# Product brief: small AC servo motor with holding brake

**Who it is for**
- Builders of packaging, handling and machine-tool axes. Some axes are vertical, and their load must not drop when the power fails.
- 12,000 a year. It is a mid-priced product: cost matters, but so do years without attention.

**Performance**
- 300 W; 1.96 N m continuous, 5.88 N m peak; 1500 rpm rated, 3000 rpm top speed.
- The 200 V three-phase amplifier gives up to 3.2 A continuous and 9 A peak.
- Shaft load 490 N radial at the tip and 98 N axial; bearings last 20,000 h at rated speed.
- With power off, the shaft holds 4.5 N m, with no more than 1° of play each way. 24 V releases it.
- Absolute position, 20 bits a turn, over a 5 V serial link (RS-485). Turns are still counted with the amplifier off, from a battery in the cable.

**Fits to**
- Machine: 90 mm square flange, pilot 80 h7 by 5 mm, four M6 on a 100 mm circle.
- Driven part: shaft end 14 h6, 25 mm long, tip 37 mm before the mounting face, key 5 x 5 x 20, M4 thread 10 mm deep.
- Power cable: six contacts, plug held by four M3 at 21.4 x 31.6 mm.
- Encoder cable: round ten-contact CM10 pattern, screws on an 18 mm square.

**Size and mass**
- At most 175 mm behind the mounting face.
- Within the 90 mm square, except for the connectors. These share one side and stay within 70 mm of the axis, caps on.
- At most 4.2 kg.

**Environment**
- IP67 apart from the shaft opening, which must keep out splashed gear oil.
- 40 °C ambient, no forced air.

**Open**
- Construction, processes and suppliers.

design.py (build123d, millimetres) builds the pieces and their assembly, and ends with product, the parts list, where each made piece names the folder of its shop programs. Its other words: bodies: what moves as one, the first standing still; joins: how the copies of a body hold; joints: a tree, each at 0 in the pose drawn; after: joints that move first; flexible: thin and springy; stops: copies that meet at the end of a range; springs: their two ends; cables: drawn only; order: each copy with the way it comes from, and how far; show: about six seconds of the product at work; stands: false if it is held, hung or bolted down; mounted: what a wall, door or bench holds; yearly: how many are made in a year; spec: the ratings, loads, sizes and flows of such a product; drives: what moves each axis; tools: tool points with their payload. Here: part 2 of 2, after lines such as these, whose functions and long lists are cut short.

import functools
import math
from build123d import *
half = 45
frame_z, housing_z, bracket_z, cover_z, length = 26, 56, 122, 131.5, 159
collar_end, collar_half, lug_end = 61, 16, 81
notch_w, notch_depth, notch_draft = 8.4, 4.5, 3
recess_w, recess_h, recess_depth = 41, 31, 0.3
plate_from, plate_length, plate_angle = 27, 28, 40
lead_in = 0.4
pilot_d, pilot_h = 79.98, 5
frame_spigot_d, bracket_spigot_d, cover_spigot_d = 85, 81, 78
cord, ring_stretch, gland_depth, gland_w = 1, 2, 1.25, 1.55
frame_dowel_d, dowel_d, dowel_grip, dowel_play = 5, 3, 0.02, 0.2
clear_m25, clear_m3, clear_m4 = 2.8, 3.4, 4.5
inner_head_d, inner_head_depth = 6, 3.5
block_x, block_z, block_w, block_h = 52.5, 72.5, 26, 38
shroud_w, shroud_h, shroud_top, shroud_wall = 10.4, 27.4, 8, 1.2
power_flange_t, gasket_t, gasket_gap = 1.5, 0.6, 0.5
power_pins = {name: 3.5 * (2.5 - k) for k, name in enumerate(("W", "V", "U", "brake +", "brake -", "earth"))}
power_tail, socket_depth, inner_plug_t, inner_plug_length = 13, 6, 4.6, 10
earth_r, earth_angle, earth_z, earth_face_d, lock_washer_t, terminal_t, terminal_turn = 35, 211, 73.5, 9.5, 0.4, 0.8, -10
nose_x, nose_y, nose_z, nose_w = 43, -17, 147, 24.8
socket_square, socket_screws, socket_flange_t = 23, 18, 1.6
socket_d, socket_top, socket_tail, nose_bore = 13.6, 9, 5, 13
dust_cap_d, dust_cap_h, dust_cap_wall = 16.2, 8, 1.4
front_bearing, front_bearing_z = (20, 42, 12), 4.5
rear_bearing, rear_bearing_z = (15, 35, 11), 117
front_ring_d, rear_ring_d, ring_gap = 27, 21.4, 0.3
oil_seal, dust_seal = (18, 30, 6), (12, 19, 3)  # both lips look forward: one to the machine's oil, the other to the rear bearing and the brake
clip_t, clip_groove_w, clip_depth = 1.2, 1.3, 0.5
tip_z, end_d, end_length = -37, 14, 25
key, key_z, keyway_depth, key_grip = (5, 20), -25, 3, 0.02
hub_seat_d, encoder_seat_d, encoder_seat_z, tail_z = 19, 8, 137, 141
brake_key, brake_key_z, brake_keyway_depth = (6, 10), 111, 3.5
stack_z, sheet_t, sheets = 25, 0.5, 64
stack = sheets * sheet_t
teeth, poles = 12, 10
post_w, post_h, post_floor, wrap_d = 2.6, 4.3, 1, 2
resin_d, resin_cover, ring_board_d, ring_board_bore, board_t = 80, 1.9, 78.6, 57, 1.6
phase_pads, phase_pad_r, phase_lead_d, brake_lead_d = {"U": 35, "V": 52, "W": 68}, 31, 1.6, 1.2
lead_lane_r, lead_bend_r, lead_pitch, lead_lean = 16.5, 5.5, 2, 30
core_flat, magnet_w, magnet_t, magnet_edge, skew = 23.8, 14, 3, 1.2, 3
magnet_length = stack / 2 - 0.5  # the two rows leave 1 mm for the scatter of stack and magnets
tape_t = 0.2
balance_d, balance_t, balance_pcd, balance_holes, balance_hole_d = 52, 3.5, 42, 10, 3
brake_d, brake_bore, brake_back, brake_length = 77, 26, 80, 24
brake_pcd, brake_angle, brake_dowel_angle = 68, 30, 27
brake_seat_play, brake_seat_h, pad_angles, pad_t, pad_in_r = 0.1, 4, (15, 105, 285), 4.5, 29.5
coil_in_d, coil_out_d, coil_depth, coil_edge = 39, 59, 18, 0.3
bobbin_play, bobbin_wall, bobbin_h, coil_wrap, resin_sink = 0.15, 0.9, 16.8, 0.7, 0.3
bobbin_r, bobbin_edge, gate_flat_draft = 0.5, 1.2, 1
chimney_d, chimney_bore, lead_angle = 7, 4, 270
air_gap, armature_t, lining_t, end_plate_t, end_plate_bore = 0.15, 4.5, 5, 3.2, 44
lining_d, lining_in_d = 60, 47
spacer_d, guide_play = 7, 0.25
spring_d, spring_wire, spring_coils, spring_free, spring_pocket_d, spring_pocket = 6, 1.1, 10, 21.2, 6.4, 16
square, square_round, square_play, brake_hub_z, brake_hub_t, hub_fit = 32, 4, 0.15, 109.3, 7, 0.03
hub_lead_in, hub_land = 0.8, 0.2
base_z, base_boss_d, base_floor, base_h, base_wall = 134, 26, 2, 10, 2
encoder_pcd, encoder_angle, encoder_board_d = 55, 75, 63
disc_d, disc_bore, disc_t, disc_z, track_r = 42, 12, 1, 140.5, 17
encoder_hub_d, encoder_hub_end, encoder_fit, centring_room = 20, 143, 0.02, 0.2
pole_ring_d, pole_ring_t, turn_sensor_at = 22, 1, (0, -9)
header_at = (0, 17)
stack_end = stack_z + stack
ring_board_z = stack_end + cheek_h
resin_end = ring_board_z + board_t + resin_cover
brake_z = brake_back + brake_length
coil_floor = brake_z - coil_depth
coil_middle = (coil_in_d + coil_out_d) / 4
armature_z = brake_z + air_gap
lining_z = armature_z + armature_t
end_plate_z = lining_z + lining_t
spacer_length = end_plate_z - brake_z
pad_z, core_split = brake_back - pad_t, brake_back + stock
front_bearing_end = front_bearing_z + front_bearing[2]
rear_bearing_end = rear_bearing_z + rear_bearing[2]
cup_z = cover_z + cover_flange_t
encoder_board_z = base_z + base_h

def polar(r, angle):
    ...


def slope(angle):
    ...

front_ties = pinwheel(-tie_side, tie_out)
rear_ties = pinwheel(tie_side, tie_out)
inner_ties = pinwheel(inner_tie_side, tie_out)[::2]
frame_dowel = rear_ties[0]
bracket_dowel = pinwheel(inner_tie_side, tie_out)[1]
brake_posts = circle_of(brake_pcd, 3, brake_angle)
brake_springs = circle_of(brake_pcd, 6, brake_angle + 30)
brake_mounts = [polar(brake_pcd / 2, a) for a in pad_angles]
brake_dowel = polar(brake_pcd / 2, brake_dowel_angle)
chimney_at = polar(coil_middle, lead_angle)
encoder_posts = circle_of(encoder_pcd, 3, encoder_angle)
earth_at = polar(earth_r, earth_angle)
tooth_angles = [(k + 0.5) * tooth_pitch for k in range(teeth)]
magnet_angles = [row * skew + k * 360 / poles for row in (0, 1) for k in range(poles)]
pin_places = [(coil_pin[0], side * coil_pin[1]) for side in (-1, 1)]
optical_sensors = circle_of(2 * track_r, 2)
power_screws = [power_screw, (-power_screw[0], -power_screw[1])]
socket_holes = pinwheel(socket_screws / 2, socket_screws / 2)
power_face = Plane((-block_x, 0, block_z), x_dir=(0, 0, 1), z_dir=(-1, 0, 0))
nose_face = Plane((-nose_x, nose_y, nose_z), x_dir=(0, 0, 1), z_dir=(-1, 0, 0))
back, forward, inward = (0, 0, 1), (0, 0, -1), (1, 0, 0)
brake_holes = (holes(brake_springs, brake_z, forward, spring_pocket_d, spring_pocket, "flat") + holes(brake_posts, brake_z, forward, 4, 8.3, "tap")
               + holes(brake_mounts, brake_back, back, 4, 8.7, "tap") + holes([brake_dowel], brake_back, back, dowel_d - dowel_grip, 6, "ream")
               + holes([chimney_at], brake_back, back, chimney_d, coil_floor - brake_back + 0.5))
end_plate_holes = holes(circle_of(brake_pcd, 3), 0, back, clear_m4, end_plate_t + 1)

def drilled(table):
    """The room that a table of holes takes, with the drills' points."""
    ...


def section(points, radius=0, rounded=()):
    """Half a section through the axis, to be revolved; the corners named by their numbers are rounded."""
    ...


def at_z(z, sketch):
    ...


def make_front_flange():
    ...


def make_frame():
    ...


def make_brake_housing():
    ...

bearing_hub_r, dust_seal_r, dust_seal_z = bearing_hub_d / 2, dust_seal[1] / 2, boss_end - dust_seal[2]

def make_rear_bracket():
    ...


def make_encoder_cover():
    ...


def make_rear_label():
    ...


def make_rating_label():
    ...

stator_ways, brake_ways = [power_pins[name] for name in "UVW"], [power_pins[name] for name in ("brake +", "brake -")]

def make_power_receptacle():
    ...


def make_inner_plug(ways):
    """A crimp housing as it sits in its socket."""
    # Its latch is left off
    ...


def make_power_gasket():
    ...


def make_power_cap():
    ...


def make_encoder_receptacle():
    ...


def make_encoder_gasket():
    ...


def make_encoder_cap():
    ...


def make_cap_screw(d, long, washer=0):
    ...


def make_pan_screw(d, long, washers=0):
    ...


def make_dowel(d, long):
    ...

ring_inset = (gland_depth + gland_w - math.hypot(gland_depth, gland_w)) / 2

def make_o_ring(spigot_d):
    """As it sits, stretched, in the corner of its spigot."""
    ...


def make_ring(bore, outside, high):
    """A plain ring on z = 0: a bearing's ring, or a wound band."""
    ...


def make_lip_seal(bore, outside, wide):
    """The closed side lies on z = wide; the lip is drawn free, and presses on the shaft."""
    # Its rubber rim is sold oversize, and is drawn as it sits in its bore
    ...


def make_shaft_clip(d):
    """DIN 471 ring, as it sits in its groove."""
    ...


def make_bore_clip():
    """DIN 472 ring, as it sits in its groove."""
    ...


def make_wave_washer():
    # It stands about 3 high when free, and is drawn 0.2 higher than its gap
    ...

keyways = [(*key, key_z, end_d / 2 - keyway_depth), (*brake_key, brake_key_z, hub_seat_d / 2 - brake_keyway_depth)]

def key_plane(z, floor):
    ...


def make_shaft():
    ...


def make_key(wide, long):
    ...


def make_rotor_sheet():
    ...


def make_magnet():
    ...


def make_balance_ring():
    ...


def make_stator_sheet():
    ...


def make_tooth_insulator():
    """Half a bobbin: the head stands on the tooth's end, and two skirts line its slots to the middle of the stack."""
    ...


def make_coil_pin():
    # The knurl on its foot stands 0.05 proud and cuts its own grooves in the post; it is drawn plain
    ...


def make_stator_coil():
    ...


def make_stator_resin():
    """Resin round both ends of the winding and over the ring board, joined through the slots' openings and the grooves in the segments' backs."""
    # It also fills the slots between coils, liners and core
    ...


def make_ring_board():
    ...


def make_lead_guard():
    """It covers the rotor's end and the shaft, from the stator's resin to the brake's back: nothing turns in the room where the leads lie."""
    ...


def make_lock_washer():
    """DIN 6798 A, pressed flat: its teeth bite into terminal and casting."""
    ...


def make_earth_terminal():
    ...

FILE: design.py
# Brake
def make_brake_body():
    rim, bore, inner, outer = brake_d / 2, brake_bore / 2, coil_in_d / 2, coil_out_d / 2
    with BuildPart() as body:
        revolve(section([(bore, brake_z), (rim, brake_z), (rim, brake_back + lead_in), (rim - lead_in, brake_back), (bore + lead_in, brake_back), (bore, brake_back + lead_in)]), Axis.Z)
        revolve(section([(inner - coil_edge, brake_z), (inner, brake_z - coil_edge), (inner, coil_floor), (outer, coil_floor), (outer, brake_z - coil_edge), (outer + coil_edge, brake_z)]),
                Axis.Z, mode=Mode.SUBTRACT)
        add(drilled(brake_holes), mode=Mode.SUBTRACT)
    return body.part


# Bobbin, coil and resin stand on the groove's floor, with the leads' chimney on +x
bobbin_in, bobbin_out, winding_out = coil_in_d / 2 + bobbin_play, coil_out_d / 2 - bobbin_play, coil_out_d / 2 - coil_wrap
bobbin_lean, flange_lean, chimney_h = bobbin_h * slope(0.6), 0.15, coil_floor - brake_back
winding_in = bobbin_in + bobbin_lean + bobbin_wall


def bobbin_room(r):
    """The room between the bobbin's flanges, out to r; the flanges thin toward their rims."""
    thick = bobbin_wall + flange_lean * (bobbin_out - r) / (bobbin_out - winding_in)
    return [(r, thick), (winding_in, bobbin_wall + flange_lean), (winding_in, bobbin_h - bobbin_wall - flange_lean), (r, bobbin_h - thick)]


def make_brake_bobbin():
    with BuildPart() as bobbin:
        revolve(section([(bobbin_in + bobbin_lean, 0), (bobbin_out, 0), *bobbin_room(bobbin_out), (bobbin_out, bobbin_h), (bobbin_in, bobbin_h)], bobbin_r, (3, 4)), Axis.Z)
        fillet(bobbin.edges().filter_by(GeomType.CIRCLE).filter_by(lambda edge: bobbin_in - 0.01 < edge.radius < winding_in - 0.01), bobbin_edge)
        # A flat on the flanges keeps the gate's stub off the groove's wall, and lets the resin down past the coil
        with BuildSketch():
            fall = bobbin_out * slope(gate_flat_draft)
            Polygon((0, winding_out), (bobbin_out, winding_out - fall), (bobbin_out, coil_out_d), (-bobbin_out, coil_out_d), (-bobbin_out, winding_out - fall), align=None)
        extrude(amount=bobbin_h, mode=Mode.SUBTRACT)
        # The chimney clocks the bobbin, and lines the leads' way through the body's back
        with BuildSketch():
            with Locations((coil_middle, 0)):
                Circle(chimney_d / 2 - 0.2)
        extrude(amount=-chimney_h, taper=1.5)
        with BuildSketch(Plane.XY.offset(-chimney_h)):
            with Locations((coil_middle, 0)):
                Circle(chimney_bore / 2 + 0.15)
        extrude(amount=chimney_h + bobbin_wall + flange_lean, taper=1.2, mode=Mode.SUBTRACT)
    return bobbin.part


def make_brake_coil():
    with BuildPart() as coil:
        revolve(section(bobbin_room(winding_out), bobbin_r, (1, 2)), Axis.Z)
    return coil.part


def make_brake_resin():
    """It is poured round the coil and over the bobbin, to just under the poles."""
    # It also fills the narrow gaps round the bobbin, and the chimney, where it holds the leads' splices
    top, outer = coil_depth - resin_sink, coil_out_d / 2
    (_, low), *_, (_, high) = bobbin_room(winding_out)
    with BuildPart() as resin:
        revolve(section([(coil_in_d / 2, top), (outer, top), (outer, bobbin_wall), (bobbin_out, bobbin_wall), (winding_out, low), (winding_out, high),
                         (bobbin_out, bobbin_h - bobbin_wall), (bobbin_out, bobbin_h), (coil_in_d / 2, bobbin_h)]), Axis.Z)
    return resin.part


notch_d, armature_notches = spacer_d + guide_play, (0, 120, 240)


def make_armature():
    """Three notches ride on the spacers."""
    with BuildPart() as armature:
        with BuildSketch():
            Circle(brake_d / 2)
            Circle(brake_bore / 2, mode=Mode.SUBTRACT)
            for angle in armature_notches:
                with Locations(polar(brake_pcd / 2 + 4, angle)):
                    SlotCenterToCenter(8, notch_d, rotation=angle, mode=Mode.SUBTRACT)
        extrude(amount=armature_t)
    return armature.part


def make_end_plate():
    with BuildPart() as plate:
        add(make_ring(end_plate_bore, brake_d, end_plate_t))
        add(drilled(end_plate_holes), mode=Mode.SUBTRACT)
    return plate.part


spacer_bore = 4.2


def make_brake_spacer():
    with BuildPart() as spacer:
        add(make_ring(spacer_bore, spacer_d, spacer_length))
    return spacer.part


def make_brake_spring():
    with BuildPart() as spring:
        add(make_ring(spring_d - 2 * spring_wire, spring_d, spring_pocket + air_gap))
    return spring.part


def square_outline(play):
    with BuildSketch() as outline:
        RectangleRounded(square + play, square + play, square_round + play / 2, rotation=45)
    return outline.sketch


def make_friction_disc(over=0):
    """It is pressed so much over on each face, and then cut to the thickness that sets the air gap."""
    with BuildPart() as disc:
        inner, rim, top = lining_in_d / 2, lining_d / 2, lining_t + over
        revolve(section([(0, 0.5), (inner - 0.5, 0.5), (inner + over, -over), (rim - 0.2, -over), (rim, lining_t / 2), (rim - 0.2, top), (inner + over, top),
                         (inner - 0.5, lining_t - 0.5), (0, lining_t - 0.5)]), Axis.Z)
        extrude(square_outline(square_play), lining_t, mode=Mode.SUBTRACT)
        chamfer(disc.edges().filter_by(lambda edge: math.hypot(edge.center().X, edge.center().Y) > square / 2 - 1 and edge.length < square and abs(edge.center().Z - lining_t / 2) > 1), 0.5)
    return disc.part


hub_keyway_to = hub_seat_d / 2 + 2.8  # DIN 6885 keyway, 6 wide


def keyed_bore(d):
    with BuildSketch() as bore:
        Circle(d / 2)
        Rectangle(brake_key[0] + 0.03, hub_keyway_to, align=(Align.CENTER, Align.MIN))
    return bore.sketch


def make_brake_hub(bore=hub_seat_d):
    """Both ends have a lead-in of 30 degrees, which ends in a land for the punch."""
    with BuildPart() as hub:
        extrude(at_z(hub_lead_in, square_outline(0)), brake_hub_t - 2 * hub_lead_in)
        extrude(at_z(brake_hub_t - hub_lead_in, square_outline(-2 * hub_land)), hub_lead_in, taper=30)
        mirror(about=Plane.XY.offset(brake_hub_t / 2))
        extrude(keyed_bore(bore), brake_hub_t, mode=Mode.SUBTRACT)
    return hub.part


# Encoder
disc_pilot_r, encoder_hub_z = (disc_bore - centring_room) / 2, encoder_seat_z + 0.4  # the hub is tight on the stub, and is clamped on its end, clear of its shoulder
encoder_hub_rear = [(disc_pilot_r - 0.3, encoder_hub_end), (disc_pilot_r, encoder_hub_end - 0.3), (disc_pilot_r, disc_z), (encoder_hub_d / 2, disc_z)]
encoder_hub_bore = [(encoder_seat_d / 2 + 0.3, encoder_hub_z), (encoder_seat_d / 2, encoder_hub_z + 0.3), (encoder_seat_d / 2, tail_z), (clear_m3 / 2, tail_z)]


def make_encoder_hub():
    with BuildPart() as hub:
        revolve(section([(clear_m3 / 2, encoder_hub_end), *encoder_hub_rear, (encoder_hub_d / 2, encoder_hub_z), *encoder_hub_bore]), Axis.Z)
    return hub.part


base_r, base_post_r, peg_d = 26, 3.8, 2
board_pegs = [polar(base_r - base_wall / 2, encoder_angle + a) for a in (60, 200)]


def make_encoder_base():
    with BuildPart() as base:
        with BuildSketch() as outline:
            Circle(base_r + 0.2)
            with Locations(*encoder_posts):
                Circle(base_post_r)
            fillet(outline.vertices().filter_by(lambda v: abs(math.hypot(v.X, v.Y) - base_r - 0.2) < 0.01 and v.X < base_r), base_wall / 2)
        extrude(amount=base_h, taper=1)
        with BuildSketch(Plane.XY.offset(base_h)):
            Circle(base_r - base_wall - 0.2)
        extrude(amount=base_floor - base_h, taper=1, mode=Mode.SUBTRACT)
        fillet(base.faces().filter_by(Plane.XY).sort_by(Axis.Z)[1].edges(), base_wall / 2)
        revolve(section([(0, 0), (base_boss_d / 2 + 0.4, 0), (base_boss_d / 2 + 0.05, 0.4), (base_boss_d / 2 + 0.05, base_floor), (0, base_floor)]), Axis.Z, mode=Mode.SUBTRACT)
        with BuildSketch(Plane.XY.offset(base_h)):
            with Locations(*encoder_posts):
                Circle(clear_m3 / 2 + 0.1)
        extrude(amount=-base_h, taper=0.6, mode=Mode.SUBTRACT)
        # Two pegs set the board, and with it the sensors, within 0.1 of the disc's track
        with BuildSketch(Plane.XY.offset(base_h)):
            with Locations(*board_pegs):
                Circle(peg_d / 2 - 0.05)
        extrude(amount=2, taper=0.5)
    return base.part


board_centre_d, board_screw_d = 8, 3.2


def make_encoder_board():
    with BuildPart() as board:
        with BuildSketch():
            Circle(encoder_board_d / 2)
            Circle(board_centre_d / 2, mode=Mode.SUBTRACT)
            with Locations(*encoder_posts):
                Circle(board_screw_d / 2, mode=Mode.SUBTRACT)
            with Locations(*board_pegs):
                Circle(peg_d / 2, mode=Mode.SUBTRACT)
        extrude(amount=board_t)
    return board.part


def make_optical_sensor():
    with BuildPart() as sensor:
        Box(5, 5, 0.9, align=(Align.CENTER, Align.CENTER, Align.MAX))
        with Locations((0, 0, -0.9)):
            Box(3, 3.4, 0.2, mode=Mode.SUBTRACT)
    return sensor.part


def make_turn_sensor():
    with BuildPart() as sensor:
        Box(4, 4, 0.9, align=(Align.CENTER, Align.CENTER, Align.MAX))
    return sensor.part


# The harness's plug and socket, JST GH with seven ways: the mouth looks toward +x
def make_encoder_header():
    with BuildPart() as header:
        Box(4.1, 12, 4.3, align=(Align.CENTER, Align.CENTER, Align.MIN))
        with Locations((0.55, 0, 2.2)):
            Box(3, 10, 3, mode=Mode.SUBTRACT)
        with Locations((0.55, 4, 3.5)):
            Box(3, 0.8, 0.6)
    return header.part


def make_encoder_plug():
    with BuildPart() as plug:
        with Locations((1.95, 0, 2.2)):
            Box(5.8, 10.04, 3)
        with Locations((1.95, 4, 3.5)):
            Box(5.8, 0.8, 0.6, mode=Mode.SUBTRACT)
    return plug.part


# Screw lengths
front_screw, middle_screw, rear_screw, bracket_screw = 30, 35, 20, 12
post_screw, brake_screw, hub_screw, board_screw, earth_screw = 20, 12, 8, 20, 8
socket_screw, sems_screw, sems_washers, spring_washers, short_dowel, long_dowel = 6, 8, 1.1, {3: 0.8, 4: 1}, 10, 12

if __name__ == "__main__":
    motor = Location((0, 0, half), (90, 0, 0))
    power, nose = motor * power_face.location, motor * nose_face.location
    on_power, on_nose = power * Pos(0, 0, gasket_gap), nose * Pos(0, 0, gasket_gap)
    flip = Rot(180, 0, 0)
    wound = [motor * Rot(0, 0, a) for a in tooth_angles]
    rotor_sheet, stator_sheet, magnet, insulator, coil = make_rotor_sheet(), make_stator_sheet(), make_magnet(), make_tooth_insulator(), make_stator_coil()
    balance_ring, spacer, spring, frame_o_ring, pin, sensor = make_balance_ring(), make_brake_spacer(), make_brake_spring(), make_o_ring(frame_spigot_d), make_coil_pin(), make_optical_sensor()
    screw_front, screw_post, screw_brake = (make_cap_screw(4, n) for n in (front_screw, post_screw, brake_screw))
    screw_middle, screw_rear = make_cap_screw(4, middle_screw, spring_washers[4]), make_cap_screw(3, rear_screw, spring_washers[3])
    screw_bracket, screw_board, screw_socket, screw_power = make_cap_screw(3, bracket_screw), make_pan_screw(3, board_screw), make_pan_screw(2.5, socket_screw), make_pan_screw(2.5, sems_screw, sems_washers)
    dowel = make_dowel(frame_dowel_d, short_dowel)
    on_board = motor * Pos(*header_at, encoder_board_z + board_t)
    packs = [motor * Pos(0, 0, stack_z + stack / 2) * turn for turn in (flip, Rot(0, 0, skew))]
    in_groove, in_socket = motor * Pos(0, 0, coil_floor) * Rot(0, 0, lead_angle), on_power * Pos(0, 0, socket_depth - power_tail)
    on_earth = motor * Pos(*earth_at, earth_z - lock_washer_t)
    assembly = Compound(children=[
        motor * make_front_flange(),  # Front flange-1
        motor * make_frame(),  # Frame-1
        motor * make_brake_housing(),  # Brake housing-1
        motor * make_rear_bracket(),  # Rear bracket-1
        motor * make_encoder_cover(),  # Encoder cover-1
        *[motor * Pos(x, y, notch_depth) * flip * screw_front for x, y in front_ties],  # Front screw
        *[motor * Pos(x, y, lug_end) * screw_middle for x, y in front_ties],  # Middle screw
        *[motor * Pos(x, y, cup_z) * screw_rear for x, y in rear_ties],  # Cover screw
        *[motor * Pos(x, y, cover_z - inner_head_depth) * screw_bracket for x, y in inner_ties],  # Bracket screw
        *[motor * Pos(*frame_dowel, z) * dowel for z in (frame_z + 6 - short_dowel, housing_z - 6)],  # Frame dowel
        motor * Pos(*brake_dowel, brake_back + 6 - short_dowel) * make_dowel(dowel_d, short_dowel),  # Brake dowel-1
        motor * Pos(*bracket_dowel, cover_z - 0.5 - long_dowel) * make_dowel(dowel_d, long_dowel),  # Bracket dowel-1
        *[motor * Pos(0, 0, z) * frame_o_ring for z in (frame_z - ring_inset, housing_z + ring_inset)],  # Frame O-ring
        motor * Pos(0, 0, bracket_z - ring_inset) * make_o_ring(bracket_spigot_d),  # Bracket O-ring-1
        motor * Pos(0, 0, cover_z - ring_inset) * make_o_ring(cover_spigot_d),  # Cover O-ring-1
        motor * Pos(0, 0, length - recess_depth) * make_rear_label(),  # Rear label-1
        motor * Pos(0, 0, plate_from) * Rot(0, 0, 180 - plate_angle / 2) * make_rating_label(),  # Rating label-1
        motor * Pos(0, 0, -pilot_h) * make_lip_seal(*oil_seal),  # Oil seal-1
        motor * Pos(0, 0, dust_seal_z) * make_lip_seal(*dust_seal),  # Dust seal-1
        motor * Pos(0, 0, front_bearing_z) * make_ring(front_bearing[0], front_ring_d, front_bearing[2]),  # Front bearing inner-1
        motor * Pos(0, 0, front_bearing_z) * make_ring(front_ring_d + 2 * ring_gap, *front_bearing[1:]),  # Front bearing outer-1
        motor * Pos(0, 0, rear_bearing_z) * make_ring(rear_bearing[0], rear_ring_d, rear_bearing[2]),  # Rear bearing inner-1
        motor * Pos(0, 0, rear_bearing_z) * make_ring(rear_ring_d + 2 * ring_gap, *rear_bearing[1:]),  # Rear bearing outer-1
        motor * Pos(0, 0, front_bearing_end) * make_bore_clip(),  # Bore clip-1
        motor * Pos(0, 0, front_bearing_z - clip_t) * make_shaft_clip(front_bearing[0]),  # Bearing clip-1
        motor * Pos(0, 0, rear_bearing_end - 0.1) * make_wave_washer(),  # Wave washer-1
        motor * make_shaft(),  # Shaft-1
        motor * key_plane(*keyways[0][2:]).location * make_key(*key),  # Output key-1
        *[pack * Pos(0, 0, k * sheet_t) * rotor_sheet for pack in packs for k in range(sheets // 2)],  # Rotor sheet
        *[motor * Pos(0, 0, stack_z + k // poles * (stack - magnet_length)) * Rot(0, 0, a) * magnet for k, a in enumerate(magnet_angles)],  # Magnet
        motor * Pos(0, 0, stack_z) * make_ring(2 * (core_flat + magnet_t), 2 * (core_flat + magnet_t + tape_t), stack),  # Magnet tape-1
        *[motor * Pos(0, 0, z) * Rot(0, 0, a) * flip * balance_ring for z, a in ((stack_z, 0), (stack_end + balance_t, skew))],  # Balance ring
        *[tooth * Pos(0, 0, stack_z + k * sheet_t) * stator_sheet for tooth in wound for k in range(sheets)],  # Stator sheet
        *[tooth * end * insulator for end in (Pos(0, 0, stack_z) * flip, Pos(0, 0, stack_end)) for tooth in wound],  # Tooth insulator
        *[tooth * Pos(0, 0, stack_z + stack / 2) * coil for tooth in wound],  # Stator coil
        *[tooth * Pos(u, v, stack_end + post_floor) * pin for tooth in wound for u, v in pin_places],  # Coil pin
        motor * make_stator_resin(),  # Stator resin-1
        motor * Pos(0, 0, ring_board_z) * make_ring_board(),  # Ring board-1
        motor * Pos(0, 0, resin_end) * make_lead_guard(),  # Lead guard-1
        on_earth * make_lock_washer(),  # Earth washer-1
        on_earth * Rot(0, 0, terminal_turn - 90) * make_earth_terminal(),  # Earth terminal-1
        on_earth * Pos(0, 0, -terminal_t) * flip * make_pan_screw(3, earth_screw, sems_washers),  # Earth screw-1
        motor * make_brake_body(),  # Brake body-1
        in_groove * make_brake_bobbin(),  # Brake bobbin-1
        in_groove * make_brake_coil(),  # Brake coil-1
        in_groove * make_brake_resin(),  # Brake resin-1
        *[motor * Pos(x, y, brake_z - spring_pocket) * spring for x, y in brake_springs],  # Brake spring
        motor * Pos(0, 0, armature_z) * Rot(0, 0, brake_angle) * make_armature(),  # Armature-1
        motor * Pos(0, 0, lining_z) * make_friction_disc(),  # Friction disc-1
        motor * Pos(0, 0, end_plate_z) * Rot(0, 0, brake_angle) * make_end_plate(),  # End plate-1
        *[motor * Pos(x, y, brake_z) * spacer for x, y in brake_posts],  # Brake spacer
        *[motor * Pos(x, y, end_plate_z + end_plate_t) * screw_post for x, y in brake_posts],  # Spacer screw
        *[motor * Pos(x, y, pad_z) * flip * screw_brake for x, y in brake_mounts],  # Brake screw
        motor * Pos(0, 0, brake_hub_z) * make_brake_hub(),  # Brake hub-1
        motor * key_plane(*keyways[1][2:]).location * make_key(*brake_key),  # Brake key-1
        motor * Pos(0, 0, base_z) * make_encoder_base(),  # Encoder base-1
        motor * make_encoder_hub(),  # Encoder hub-1
        motor * Pos(0, 0, disc_z) * make_ring(disc_bore, disc_d, disc_t),  # Code disc-1
        motor * Pos(0, 0, disc_z + disc_t) * make_ring(disc_bore, pole_ring_d, pole_ring_t),  # Pole ring-1
        motor * Pos(0, 0, encoder_hub_end) * make_cap_screw(3, hub_screw),  # Hub screw-1
        motor * Pos(0, 0, encoder_board_z) * make_encoder_board(),  # Encoder board-1
        *[motor * Pos(x, y, encoder_board_z) * sensor for x, y in optical_sensors],  # Optical sensor
        motor * Pos(*turn_sensor_at, encoder_board_z) * make_turn_sensor(),  # Turn sensor-1
        on_board * make_encoder_header(),  # Encoder header-1
        on_board * make_encoder_plug(),  # Encoder plug-1
        *[motor * Pos(x, y, encoder_board_z + board_t) * screw_board for x, y in encoder_posts],  # Board screw
        power * make_power_gasket(),  # Power gasket-1
        on_power * make_power_receptacle(),  # Power receptacle-1
        in_socket * make_inner_plug(stator_ways),  # Stator plug-1
        in_socket * make_inner_plug(brake_ways),  # Brake plug-1
        on_power * Pos(0, 0, shroud_top) * make_power_cap(),  # Power cap-1
        *[on_power * Pos(x, y, power_flange_t) * screw_power for x, y in power_screws],  # Power screw
        nose * make_encoder_gasket(),  # Encoder gasket-1
        on_nose * make_encoder_receptacle(),  # Encoder receptacle-1
        on_nose * Pos(0, 0, socket_top + dust_cap_wall - dust_cap_h) * make_encoder_cap(),  # Encoder cap-1
        *[on_nose * Pos(x, y, socket_flange_t) * screw_socket for x, y in socket_holes],  # Receptacle screw
    ])


def world(x, y, z):
    """A point of the motor's frame in the shop's: the motor lies level, with its shaft toward +y."""
    return [round(x, 2), round(-z, 2), round(half + y, 2)]


def lead(d, colour, *points):
    """A wire through points (x, y, z, heading) of the motor's frame."""
    return {"d": d, "finish": colour + " plastic", "through": [["stator", world(x, y, z), [way[0], -way[2], way[1]]] for x, y, z, way in points]}


def along(angle):
    return (*polar(1, angle), 0)


# The phase leads are potted at the ring board, and long enough for their plug to go in while the housing is held 40 mm off; then they lie round the guard in a loop, one behind the other
def phase_lead(phase, colour, level):
    heading, z = phase_pads[phase] - 90 - lead_lean, block_z + level * lead_pitch
    (x, y), (dx, dy) = polar(phase_pad_r, phase_pads[phase]), polar(lead_bend_r, heading)
    return lead(phase_lead_d, colour, (x, y, ring_board_z + board_t, back), (x, y, z - lead_bend_r, back), (x + dx, y + dy, z, along(heading)),
                (lead_lane_r + 2 * lead_bend_r, 0, z, along(270)), (lead_lane_r + lead_bend_r, -lead_bend_r, z, outward),
                *[(*polar(lead_lane_r, a), z, along(a + 90)) for a in (0, 60, 120)], (plug_end, power_pins[phase], block_z, outward))


def earth_lead():
    (x, y), z, pin = (a + b for a, b in zip(earth_at, polar(9, terminal_turn))), earth_z - lock_washer_t - 1.6, power_pins["earth"]
    bend = (pin - y) / 2
    return lead(phase_lead_d, "green", (x, y, z, along(terminal_turn)), (x + bend + 1, y + bend, z, along(90)), (x, pin, z, outward), (socket_mouth, pin, block_z, outward),
                (socket_mouth - socket_depth, pin, block_z, outward))


def brake_lead(name, offset):
    x, y, z = chimney_at[0], chimney_at[1] + offset, pad_z
    return lead(brake_lead_d, "black", (x, y, coil_floor + bobbin_wall + 0.1, forward), (x, y, brake_back, forward), (x - pad_t, y + 1, z, along(155)),
                (*polar(21 - offset, 215), z, along(135)), (plug_end, power_pins[name], block_z, outward))


def copies(name, count, first=1):
    return [f"{name}-{k}" for k in range(first, first + count)]


def made(name, material, finish, **more):
    return {name: {"folder": name.lower().replace(" ", "_"), "material": material, "finish": finish, **more}}


def put(names, way, travel):
    return {"put": [names] if isinstance(names, str) else names, "from": way, "travel": travel}


def stacked(pack, way):
    """The die presses each sheet onto the last."""
    return [{"put": pack[:1]}, *[put(name, way, 2) for name in pack[1:]]]


def in_place(names, how):
    return [{"put": [name], "in_place": how} for name in names]


front, rear, side, above = [0, 1, 0], [0, -1, 0], [-1, 0, 0], [0, 0, 1]
outward = (-1, 0, 0)
socket_mouth = power_tail - block_x - gasket_gap
plug_end = socket_mouth - socket_depth + inner_plug_length
rotor_sheets, stator_sheets, magnets = copies("Rotor sheet", sheets), copies("Stator sheet", teeth * sheets), copies("Magnet", 2 * poles)
insulators, coils, tooth_pins = copies("Tooth insulator", 2 * teeth), copies("Stator coil", teeth), copies("Coil pin", 2 * teeth)
rotor_packs = [rotor_sheets[:sheets // 2], rotor_sheets[sheets // 2:]]
tooth_packs = [stator_sheets[k * sheets:(k + 1) * sheets] for k in range(teeth)]
black_steel, bright_steel = "blackened steel", "zinc steel"
socket_end, harness_x, harness_z = socket_tail - nose_x - gasket_gap, 24, 152
plug_x, plug_z, header_pitch = header_at[0] + 4.85, encoder_board_z + board_t + 2.2, 1.25

product = {
    "name": "AC servo motor 300 W 200 V with brake and absolute encoder ()",
    "yearly": 12000,
    "stands": False,
    "mounted": ["Front flange-1"],
    "pieces": {
        **made("Front flange", "aluminium A380", "black paint"),
        **made("Frame", "aluminium 6063-T6", "black paint"),
        **made("Brake housing", "aluminium A380", "black paint"),
        **made("Rear bracket", "aluminium A380", "black paint"),
        **made("Encoder cover", "aluminium A380", "black paint"),
        **made("Shaft", "steel C45", "steel"),
        **made("Rotor sheet", "electrical steel M400-50A", "steel"),
        **made("Balance ring", "brass C360", "brass"),
        **made("Stator sheet", "electrical steel M400-50A", "steel"),
        **made("Tooth insulator", "PBT-GF30 V0", "white plastic"),
        **made("Ring board", "FR4", "green plastic"),
        **made("Lead guard", "PBT-GF30 V0", "black plastic"),
        **made("Brake body", "mild steel S235", bright_steel),
        **made("Brake bobbin", "PBT-GF30 V0", "white plastic"),
        **made("Armature", "mild steel S235", black_steel),
        **made("End plate", "mild steel S235", black_steel),
        **made("Brake spacer", "free-cutting steel 11SMnPb30", black_steel),
        **made("Brake spring", "spring steel", "steel"),
        **made("Friction disc", "bakelite", "#6b4a2e plastic"),  # a phenolic-bound brake lining with a static friction of 0.35 or more
        **made("Brake hub", "sintered steel", "steel"),
        **made("Encoder hub", "aluminium 6061-T6", "aluminium"),
        **made("Encoder base", "PBT-GF30 V0", "black plastic"),
        **made("Encoder board", "FR4", "green plastic"),
        **made("Power cap", "TPE", "black plastic"),
        **made("Encoder cap", "TPE", "black plastic"),
        **made("Rear label", "PET", "white plastic"),
        **made("Rating label", "PET", "white plastic"),
        "Magnet": {"bought": "NdFeB magnet N42SH, crowned, 14 x 15.5 x 3", "material": "NdFeB", "finish": "nickel", "grams": 4},
        "Magnet tape": {"bought": "resin-impregnated glass banding tape 0.2", "material": "glass fibre", "finish": "#c9c08a plastic", "grams": 2},
        "Stator coil": {"bought": "enamelled copper wire 0.53, class F, wound as a coil of 62 turns, 2.8 A", "material": "copper", "finish": "copper", "grams": 13},
        "Stator resin": {"bought": "epoxy potting resin, class F", "material": "epoxy", "finish": "dark grey plastic", "grams": 42},
        "Coil pin": {"bought": "tinned terminal pin 0.8 x 8, pointed, with a knurled foot", "material": "brass C260", "finish": "tin", "grams": 0.03},
        "Brake coil": {"bought": "enamelled copper wire 0.28, class F, wound as a coil of 1290 turns, 24 V 10 W", "material": "copper", "finish": "copper", "grams": 110},
        "Brake resin": {"bought": "epoxy potting resin, class F, for the brake", "material": "epoxy", "finish": "dark grey plastic", "grams": 5},
        "Code disc": {"bought": "glass code disc 42 x 12 x 1, reflective absolute track", "material": "glass", "finish": "chrome", "grams": 3},
        "Optical sensor": {"bought": "reflective absolute encoder chip with emitter, QFN32, 3.3 V", "finish": "black plastic", "grams": 0.1},
        "Pole ring": {"bought": "bonded ferrite magnet ring 22 x 12 x 1, 16 pole pairs", "material": "ferrite", "finish": "dark grey plastic", "grams": 1},
        "Turn sensor": {"bought": "battery-buffered Hall turn counter chip of the iC-PVL kind, QFN16, 3.0 to 5.5 V, 10 uA on the battery", "finish": "black plastic", "grams": 0.1},
        "Encoder header": {"bought": "JST SM07B-GHS-TB header, 7 ways", "material": "PA6", "finish": "white plastic", "grams": 0.3},
        "Encoder plug": {"bought": "JST GHR-07V-S plug, 7 ways, keyed", "material": "PA6", "finish": "white plastic", "grams": 0.2},
        "Power receptacle": {"bought": "power receptacle, 6 contacts, 250 V 10 A, IP67, with keyed sockets behind", "material": "PBT-GF30 V0", "finish": "black plastic", "grams": 8},
        "Stator plug": {"bought": "crimp plug, 3 ways, keyed, 250 V 10 A", "material": "PA6", "finish": "white plastic", "grams": 1},
        "Brake plug": {"bought": "crimp plug, 2 ways, keyed, 250 V 10 A", "material": "PA6", "finish": "white plastic", "grams": 0.7},
        "Power gasket": {"bought": "flat gasket of the power receptacle", "material": "rubber NBR", "finish": "black rubber", "grams": 0.2},
        "Encoder receptacle": {"bought": "round flange receptacle of the CM10 kind, 10 contacts, IP67", "material": "zinc", "finish": "black paint", "grams": 11},
        "Encoder gasket": {"bought": "flat gasket of the encoder receptacle", "material": "rubber NBR", "finish": "black rubber", "grams": 0.3},
        "Earth terminal": {"bought": "ring terminal M3 for 0.75 mm2", "material": "copper", "finish": "tin", "grams": 0.5},
        "Earth washer": {"bought": "serrated lock washer DIN 6798 A 3.2", "material": "steel", "finish": bright_steel, "grams": 0.05},
        "Front bearing inner": {"bought": "BEARING 6004"},
        "Front bearing outer": {"bought": "BEARING 6004"},
        "Rear bearing inner": {"bought": "BEARING 6202"},
        "Rear bearing outer": {"bought": "BEARING 6202"},
        "Oil seal": {"bought": "radial shaft seal TC 18x30x6", "material": "rubber NBR", "finish": "black rubber", "grams": 5},
        "Dust seal": {"bought": "radial shaft seal G 12x19x3", "material": "rubber NBR", "finish": "black rubber", "grams": 1},
        "Frame O-ring": {"bought": f"ORING {frame_spigot_d - ring_stretch}x{cord}", "material": "rubber NBR"},
        "Bracket O-ring": {"bought": f"ORING {bracket_spigot_d - ring_stretch}x{cord}", "material": "rubber NBR"},
        "Cover O-ring": {"bought": f"ORING {cover_spigot_d - ring_stretch}x{cord}", "material": "rubber NBR"},
        "Bore clip": {"bought": "retaining ring (circlip) DIN 472 42x1.75", "material": "spring steel", "finish": black_steel, "grams": 5, "flexible": True},
        "Bearing clip": {"bought": "retaining ring (circlip) DIN 471 20x1.2", "material": "spring steel", "finish": black_steel, "grams": 1.3, "flexible": True},
        "Wave washer": {"bought": "wave washer 34.4x27x0.35 for bearing preload", "material": "spring steel", "finish": black_steel, "grams": 1, "flexible": True},
        "Output key": {"bought": "parallel key DIN 6885 A 5x5x20", "material": "steel C45", "finish": "steel", "grams": 3.7},
        "Brake key": {"bought": "parallel key DIN 6885 A 6x6x10", "material": "steel C45", "finish": "steel", "grams": 2.5},
        "Frame dowel": {"bought": f"ISO2338 5x{short_dowel}"},
        "Brake dowel": {"bought": f"ISO2338 3x{short_dowel}"},
        "Bracket dowel": {"bought": f"ISO2338 3x{long_dowel}"},
        # Every screw without a spring washer is set in thread-locking compound, which is no piece and no join here
        "Front screw": {"bought": f"ISO4762 M4x{front_screw}", "finish": black_steel},
        "Middle screw": {"bought": f"hexagon socket cap screw M4x{middle_screw} with captive spring washer", "material": "steel", "finish": black_steel, "grams": 4.2,
                         "threads": [{"male": True, "d": 4, "pitch": 0.7, "from": [0, 0, 0], "to": [0, 0, spring_washers[4] - middle_screw]}]},
        "Cover screw": {"bought": f"hexagon socket cap screw M3x{rear_screw} with captive spring washer", "material": "steel", "finish": black_steel, "grams": 1.5,
                        "threads": [{"male": True, "d": 3, "pitch": 0.5, "from": [0, 0, 0], "to": [0, 0, spring_washers[3] - rear_screw]}]},
        "Bracket screw": {"bought": f"ISO4762 M3x{bracket_screw}", "finish": black_steel},
        "Spacer screw": {"bought": f"ISO4762 M4x{post_screw}", "finish": black_steel},
        "Brake screw": {"bought": f"ISO4762 M4x{brake_screw}", "finish": black_steel},

        "Hub screw": {"bought": f"ISO4762 M3x{hub_screw}", "finish": black_steel},
        "Board screw": {"bought": f"ISO7045 M3x{board_screw}", "finish": bright_steel},
        "Earth screw": {"bought": f"cross-recess pan head screw M3x{earth_screw} with captive spring and plain washers", "material": "steel", "finish": "nickel", "grams": 0.9,
                        "threads": [{"male": True, "d": 3, "pitch": 0.5, "from": [0, 0, 0], "to": [0, 0, sems_washers - earth_screw]}]},
        "Receptacle screw": {"bought": f"ISO7045 M2.5x{socket_screw}", "finish": bright_steel},
        "Power screw": {"bought": f"cross-recess pan head screw M2.5x{sems_screw} with captive spring and plain washers", "material": "steel", "finish": "nickel", "grams": 0.6,
                        "threads": [{"male": True, "d": 2.5, "pitch": 0.45, "from": [0, 0, 0], "to": [0, 0, sems_washers - sems_screw]}]},
    },
    "bodies": {
        "stator": ["Front flange-1"],
        # The friction disc turns with the rotor, and also floats along its hub when the brake is lifted
        "rotor": ["Shaft-1", "Output key-1", *rotor_sheets, *magnets, "Magnet tape-1", *copies("Balance ring", 2), "Front bearing inner-1", "Rear bearing inner-1", "Bearing clip-1",
                  "Brake key-1", "Brake hub-1", "Friction disc-1", "Encoder hub-1", "Code disc-1", "Pole ring-1", "Hub screw-1"],
        "armature": ["Armature-1"],
    },
    "joints": [
        {"name": "shaft", "type": "hinge", "on": "stator", "moves": "rotor", "at": world(0, 0, front_bearing_z), "axis": front, "after": {"brake": air_gap}},
        {"name": "brake", "type": "slide", "on": "stator", "moves": "armature", "at": world(0, 0, armature_z), "axis": front, "range": [0, air_gap]},
    ],
    "stops": [{"joint": "brake", "at": 0, "between": ["Armature-1", "Friction disc-1"]}, {"joint": "brake", "at": air_gap, "between": ["Armature-1", "Brake body-1"]}],
    # The six springs press with 385 N: on two faces at a radius of 26.8 they hold 7.2 N m at a friction of 0.35, and the rated 4.5 down to 0.22.
    # Hot and a tenth under its voltage, the coil draws the armature with 750 N across the new gap, 590 N across 0.2 and 440 N across 0.25: it lifts up to 0.27.
    "springs": [{"copy": f"Brake spring-{k}", "from": ["stator", world(x, y, brake_z - spring_pocket)], "to": ["armature", world(x, y, armature_z)]}
                for k, (x, y) in enumerate(brake_springs, 1)],
    # All twelve coils and twenty magnets drive the shaft; one of each is named
    "drives": [{"joint": "shaft", "by": ["Stator coil-1", "Magnet-1"], "rated": 1.96, "peak": 5.88, "speed": 18000, "brake": True}],
    "tools": [{"on": "Shaft-1", "at": world(0, 0, tip_z), "payload_kg": 50}],
    "joins": [
        *[[a, b, "press"] for pack in (*rotor_packs, *tooth_packs) for a, b in zip(pack, pack[1:])],
        *[[name, "Shaft-1", "press"] for name in (*rotor_sheets, *copies("Balance ring", 2), "Front bearing inner-1", "Rear bearing inner-1", "Output key-1", "Brake key-1",
                                                  "Brake hub-1", "Encoder hub-1")],
        *[[name, f"Balance ring-{k // poles + 1}", "glue"] for k, name in enumerate(magnets)],
        *[[name, "Magnet tape-1", "glue"] for name in magnets],
        *[[name, "Frame-1", "press"] for name in copies("Frame dowel", 2)],
        # The shrunk frame wedges the twelve packs together as an arch, up to 127 C; what holds each pack at any heat is the resin, which is poured in the frame
        *[[name, "Stator resin-1", "glue"] for name in ("Frame-1", "Lead guard-1", *insulators, *coils, *[pack[k] for pack in tooth_packs for k in (0, -1)])],
        *[join for k, name in enumerate(tooth_pins) for join in ([name, insulators[teeth + k // 2], "press"], [name, coils[k // 2], "solder"], [name, "Ring board-1", "solder"])],
        ["Brake dowel-1", "Brake body-1", "press"], ["Bracket dowel-1", "Rear bracket-1", "press"],
        *[[name, "Brake resin-1", "glue"] for name in ("Brake body-1", "Brake bobbin-1", "Brake coil-1")],
        ["Oil seal-1", "Front flange-1", "press"], ["Dust seal-1", "Rear bracket-1", "press"],
        ["Bore clip-1", "Front flange-1", "snap"], ["Bearing clip-1", "Shaft-1", "snap"],
        ["Code disc-1", "Encoder hub-1", "glue"], ["Pole ring-1", "Code disc-1", "glue"],
        *[[name, "Encoder board-1", "solder"] for name in (*copies("Optical sensor", 2), "Turn sensor-1", "Encoder header-1")],
        # Each plug is held by its own latch
        ["Encoder plug-1", "Encoder header-1", "press"], ["Stator plug-1", "Power receptacle-1", "press"], ["Brake plug-1", "Power receptacle-1", "press"],
        ["Power cap-1", "Power receptacle-1", "press"], ["Encoder cap-1", "Encoder receptacle-1", "press"],
        ["Rear label-1", "Encoder cover-1", "glue"], ["Rating label-1", "Frame-1", "glue"],
    ],
    # The amplifier, with the stop circuit and the brake's relay, stands in its own cabinet; all cables end at the two receptacles.
    # Motor: 200 V three-phase from the amplifier, 2.8 A rated and 8 A peak, by contacts U, V, W, a keyed plug and three 0.75 mm2 leads to the ring board and its twelve coils in star.
    # The winding has no fuse of its own: the amplifier limits its current, and has the breaker.
    # Earth: its own contact and lead, to a ring terminal on its own screw, over a serrated washer on a bare spot face in the housing.
    # Brake: 24 V, 0.43 A from the amplifier's relay, by two contacts, a keyed plug and two 0.3 mm2 leads to the coil; it grips when they are dead. Its varistor is at the relay.
    # Encoder: 5 V, 0.15 A from the amplifier, an RS-485 pair, the shield, and 3.6 V, 10 uA from the battery in the cable, which feeds only the turn sensor;
    # by seven wires of 0.08 mm2 to the plug on the board.
    "cables": [
        phase_lead("U", "red", 0), phase_lead("V", "white", 1), phase_lead("W", "blue", 2), earth_lead(), brake_lead("brake +", 0.8), brake_lead("brake -", -0.8),
        *[lead(0.9, colour, (socket_end, nose_y - way, nose_z + 2 * (-1) ** way, inward), (-18, nose_y - way, harness_z, inward), (2, nose_y - way, harness_z, inward),
               (harness_x + way, 0, harness_z, (0, 1, 0)), (plug_x, header_at[1] + way * header_pitch, plug_z, outward))
          for way, colour in enumerate(("red", "black", "orange", "grey", "blue", "white", "green"), -3)],
    ],
    "order": [
        # Each tooth is wound by itself, open on all sides, with 62 turns in eight layers
        *[{"group": f"tooth {k + 1}", "steps": [*stacked(pack, rear), put(insulators[k], front, 25), put(insulators[teeth + k], rear, 25),
                                                put(tooth_pins[2 * k:2 * k + 2], rear, 10), *in_place([coils[k]], "wound")]} for k, pack in enumerate(tooth_packs)],
        # The twelve are closed to a ring on a mandrel, which carries them into the hot frame
        {"group": "wound stator", "steps": [{"put": ["@tooth 1"]}, *[put(f"@tooth {k + 1}", rear, 50) for k in range(1, teeth)]]},
        {"group": "stator in frame", "steps": [{"put": ["Frame-1"]}, put("@wound stator", rear, 50), put("Ring board-1", rear, 10), *in_place(["Stator resin-1"], "poured"),
                                               put("Lead guard-1", rear, 10), put("Frame dowel-1", front, 12), put("Frame dowel-2", rear, 12),
                                               put("Frame O-ring-1", front, 12), put("Frame O-ring-2", rear, 25)]},
        {"group": "front pack", "steps": stacked(rotor_packs[0], front)},
        {"group": "rear pack", "steps": stacked(rotor_packs[1], rear)},
        # A fixture holds each pack by its ribs as it is pressed on, and sets the two 3 degrees apart
        {"group": "rotor", "steps": [
            {"put": ["Shaft-1"]},
            *[put(name, rear, 125) for name in ("Balance ring-1", "@front pack", "@rear pack", "Balance ring-2")],
            *[put(name, [math.cos(a), 0, math.sin(a)], 10) for name, a in zip(magnets, map(math.radians, magnet_angles))],
            *in_place(["Magnet tape-1"], "wound"),
            put("Brake key-1", above, 10),
        ]},
        {"group": "wound bobbin", "steps": [{"put": ["Brake bobbin-1"]}, *in_place(["Brake coil-1"], "wound")]},
        # A mandrel in the body's bore centres the disc while the end plate is screwed down
        {"group": "brake", "steps": [
            {"put": ["Brake body-1"]}, put("Brake dowel-1", front, 12), put("@wound bobbin", rear, 30), *in_place(["Brake resin-1"], "poured"),
            put(copies("Brake spring", 6), rear, 20), put("Armature-1", rear, 15), put(copies("Brake spacer", 3), rear, 15), put("Friction disc-1", rear, 15),
            put("End plate-1", rear, 10), put(copies("Spacer screw", 3), rear, 25),
        ]},
        # Brake and receptacle are fitted and wired through the housing's open ends; the stator's plug goes in last, as the housing comes to the frame
        {"group": "housing", "steps": [
            {"put": ["Brake housing-1"]}, put("@brake", rear, 50), put(copies("Brake screw", 3), front, 35),
            put("Power gasket-1", side, 10), put("Power receptacle-1", side, 15), put(copies("Power screw", 2), side, 15),
            put("Earth washer-1", front, 25), put("Earth terminal-1", front, 25), put("Earth screw-1", front, 30), put("Brake plug-1", [1, 0, 0], 8), put("Stator plug-1", [1, 0, 0], 8),
        ]},
        # Grease holds the wave washer in its bore
        {"group": "bracket", "steps": [{"put": ["Rear bracket-1"]}, put("Bracket dowel-1", rear, 15), put("Wave washer-1", front, 20), put("Bracket O-ring-1", front, 10)]},
        # The hub turns on a spindle under a microscope, and the disc is pushed until its track runs true within 0.005; then its glue is cured
        {"group": "disc on hub", "steps": [{"put": ["Encoder hub-1"]}, put("Code disc-1", rear, 10), put("Pole ring-1", rear, 10)]},
        {"group": "board", "steps": [{"put": ["Encoder board-1"]}, put([*copies("Optical sensor", 2), "Turn sensor-1"], front, 5), put("Encoder header-1", rear, 5)]},
        {"group": "cover", "steps": [{"put": ["Encoder cover-1"]}, put("Cover O-ring-1", front, 10), put("Encoder gasket-1", side, 10), put("Encoder receptacle-1", side, 15),
                                     put(copies("Receptacle screw", 4), side, 12)]},
        {"group": "flange", "steps": [{"put": ["Front flange-1"]}, put(["Front bearing outer-1", "Front bearing inner-1"], rear, 30), put("Bore clip-1", rear, 15)]},
        # The motor is built on its shaft, which stands in the press's nest and takes the force of bearings and hub straight to the anvil.
        # A sleeve through the seal's bore pushes the front bearing on by its inner ring
        {"put": ["@rotor"]},
        put("@flange", front, 70), put("Bearing clip-1", front, 45), put("Oil seal-1", front, 45),
        put("@stator in frame", rear, 130), put(copies("Front screw", 4), front, 40),
        put("@housing", rear, 90), put(copies("Middle screw", 4), rear, 45),
        # From here until the bracket is on, 24 V at the receptacle lift the brake: the disc floats, and the hub's lead-in turns and centres it, in full view.
        # The shaft now stands on its tip, with the flange clear of the nest
        put("Brake hub-1", rear, 35), put(["Rear bearing outer-1", "Rear bearing inner-1"], rear, 30),
        put("@bracket", rear, 35), put(copies("Bracket screw", 2), rear, 20), put("Dust seal-1", rear, 12),
        # The hub is drawn on by its screw at any angle. The motor is then turned against a master encoder, and the errors that are left go into the board's memory with the magnets' zero
        put("Encoder base-1", rear, 12), put("@disc on hub", rear, 12), put("Hub screw-1", rear, 15), put("@board", rear, 10), put(copies("Board screw", 3), rear, 25),
        put("Encoder plug-1", [1, 0, 0], 6), put("@cover", rear, 25), put(copies("Cover screw", 4), rear, 30),
        put("Output key-1", above, 10), put("Power cap-1", side, 10), put("Encoder cap-1", side, 12), put("Rear label-1", rear, 5), put("Rating label-1", side, 10),
    ],
    "show": [
        {"move": {"brake": air_gap}, "seconds": 0.5},
        {"move": {"shaft": 1080}, "seconds": 2.5},
        {"move": {"shaft": 990}, "seconds": 0.6},
        {"move": {"shaft": 0}, "seconds": 2},
        {"move": {"brake": 0}, "seconds": 0.5},
    ],
    "spec": {
        "size": [None, length - tip_z, 2 * half], "grams": 3760, "volts": 200, "watts": 300, "ip": 67,
        "mates": [["Front flange-1", "PCD 100"]],
        "loads": [{"on": "Shaft-1", "newtons": 490, "way": [0, 0, -1], "at": world(0, 0, tip_z)}, {"on": "Shaft-1", "newtons": 98, "way": rear, "at": world(0, 0, tip_z)},
                  {"joint": "shaft", "newton_metres": 5.88}],
    },
}
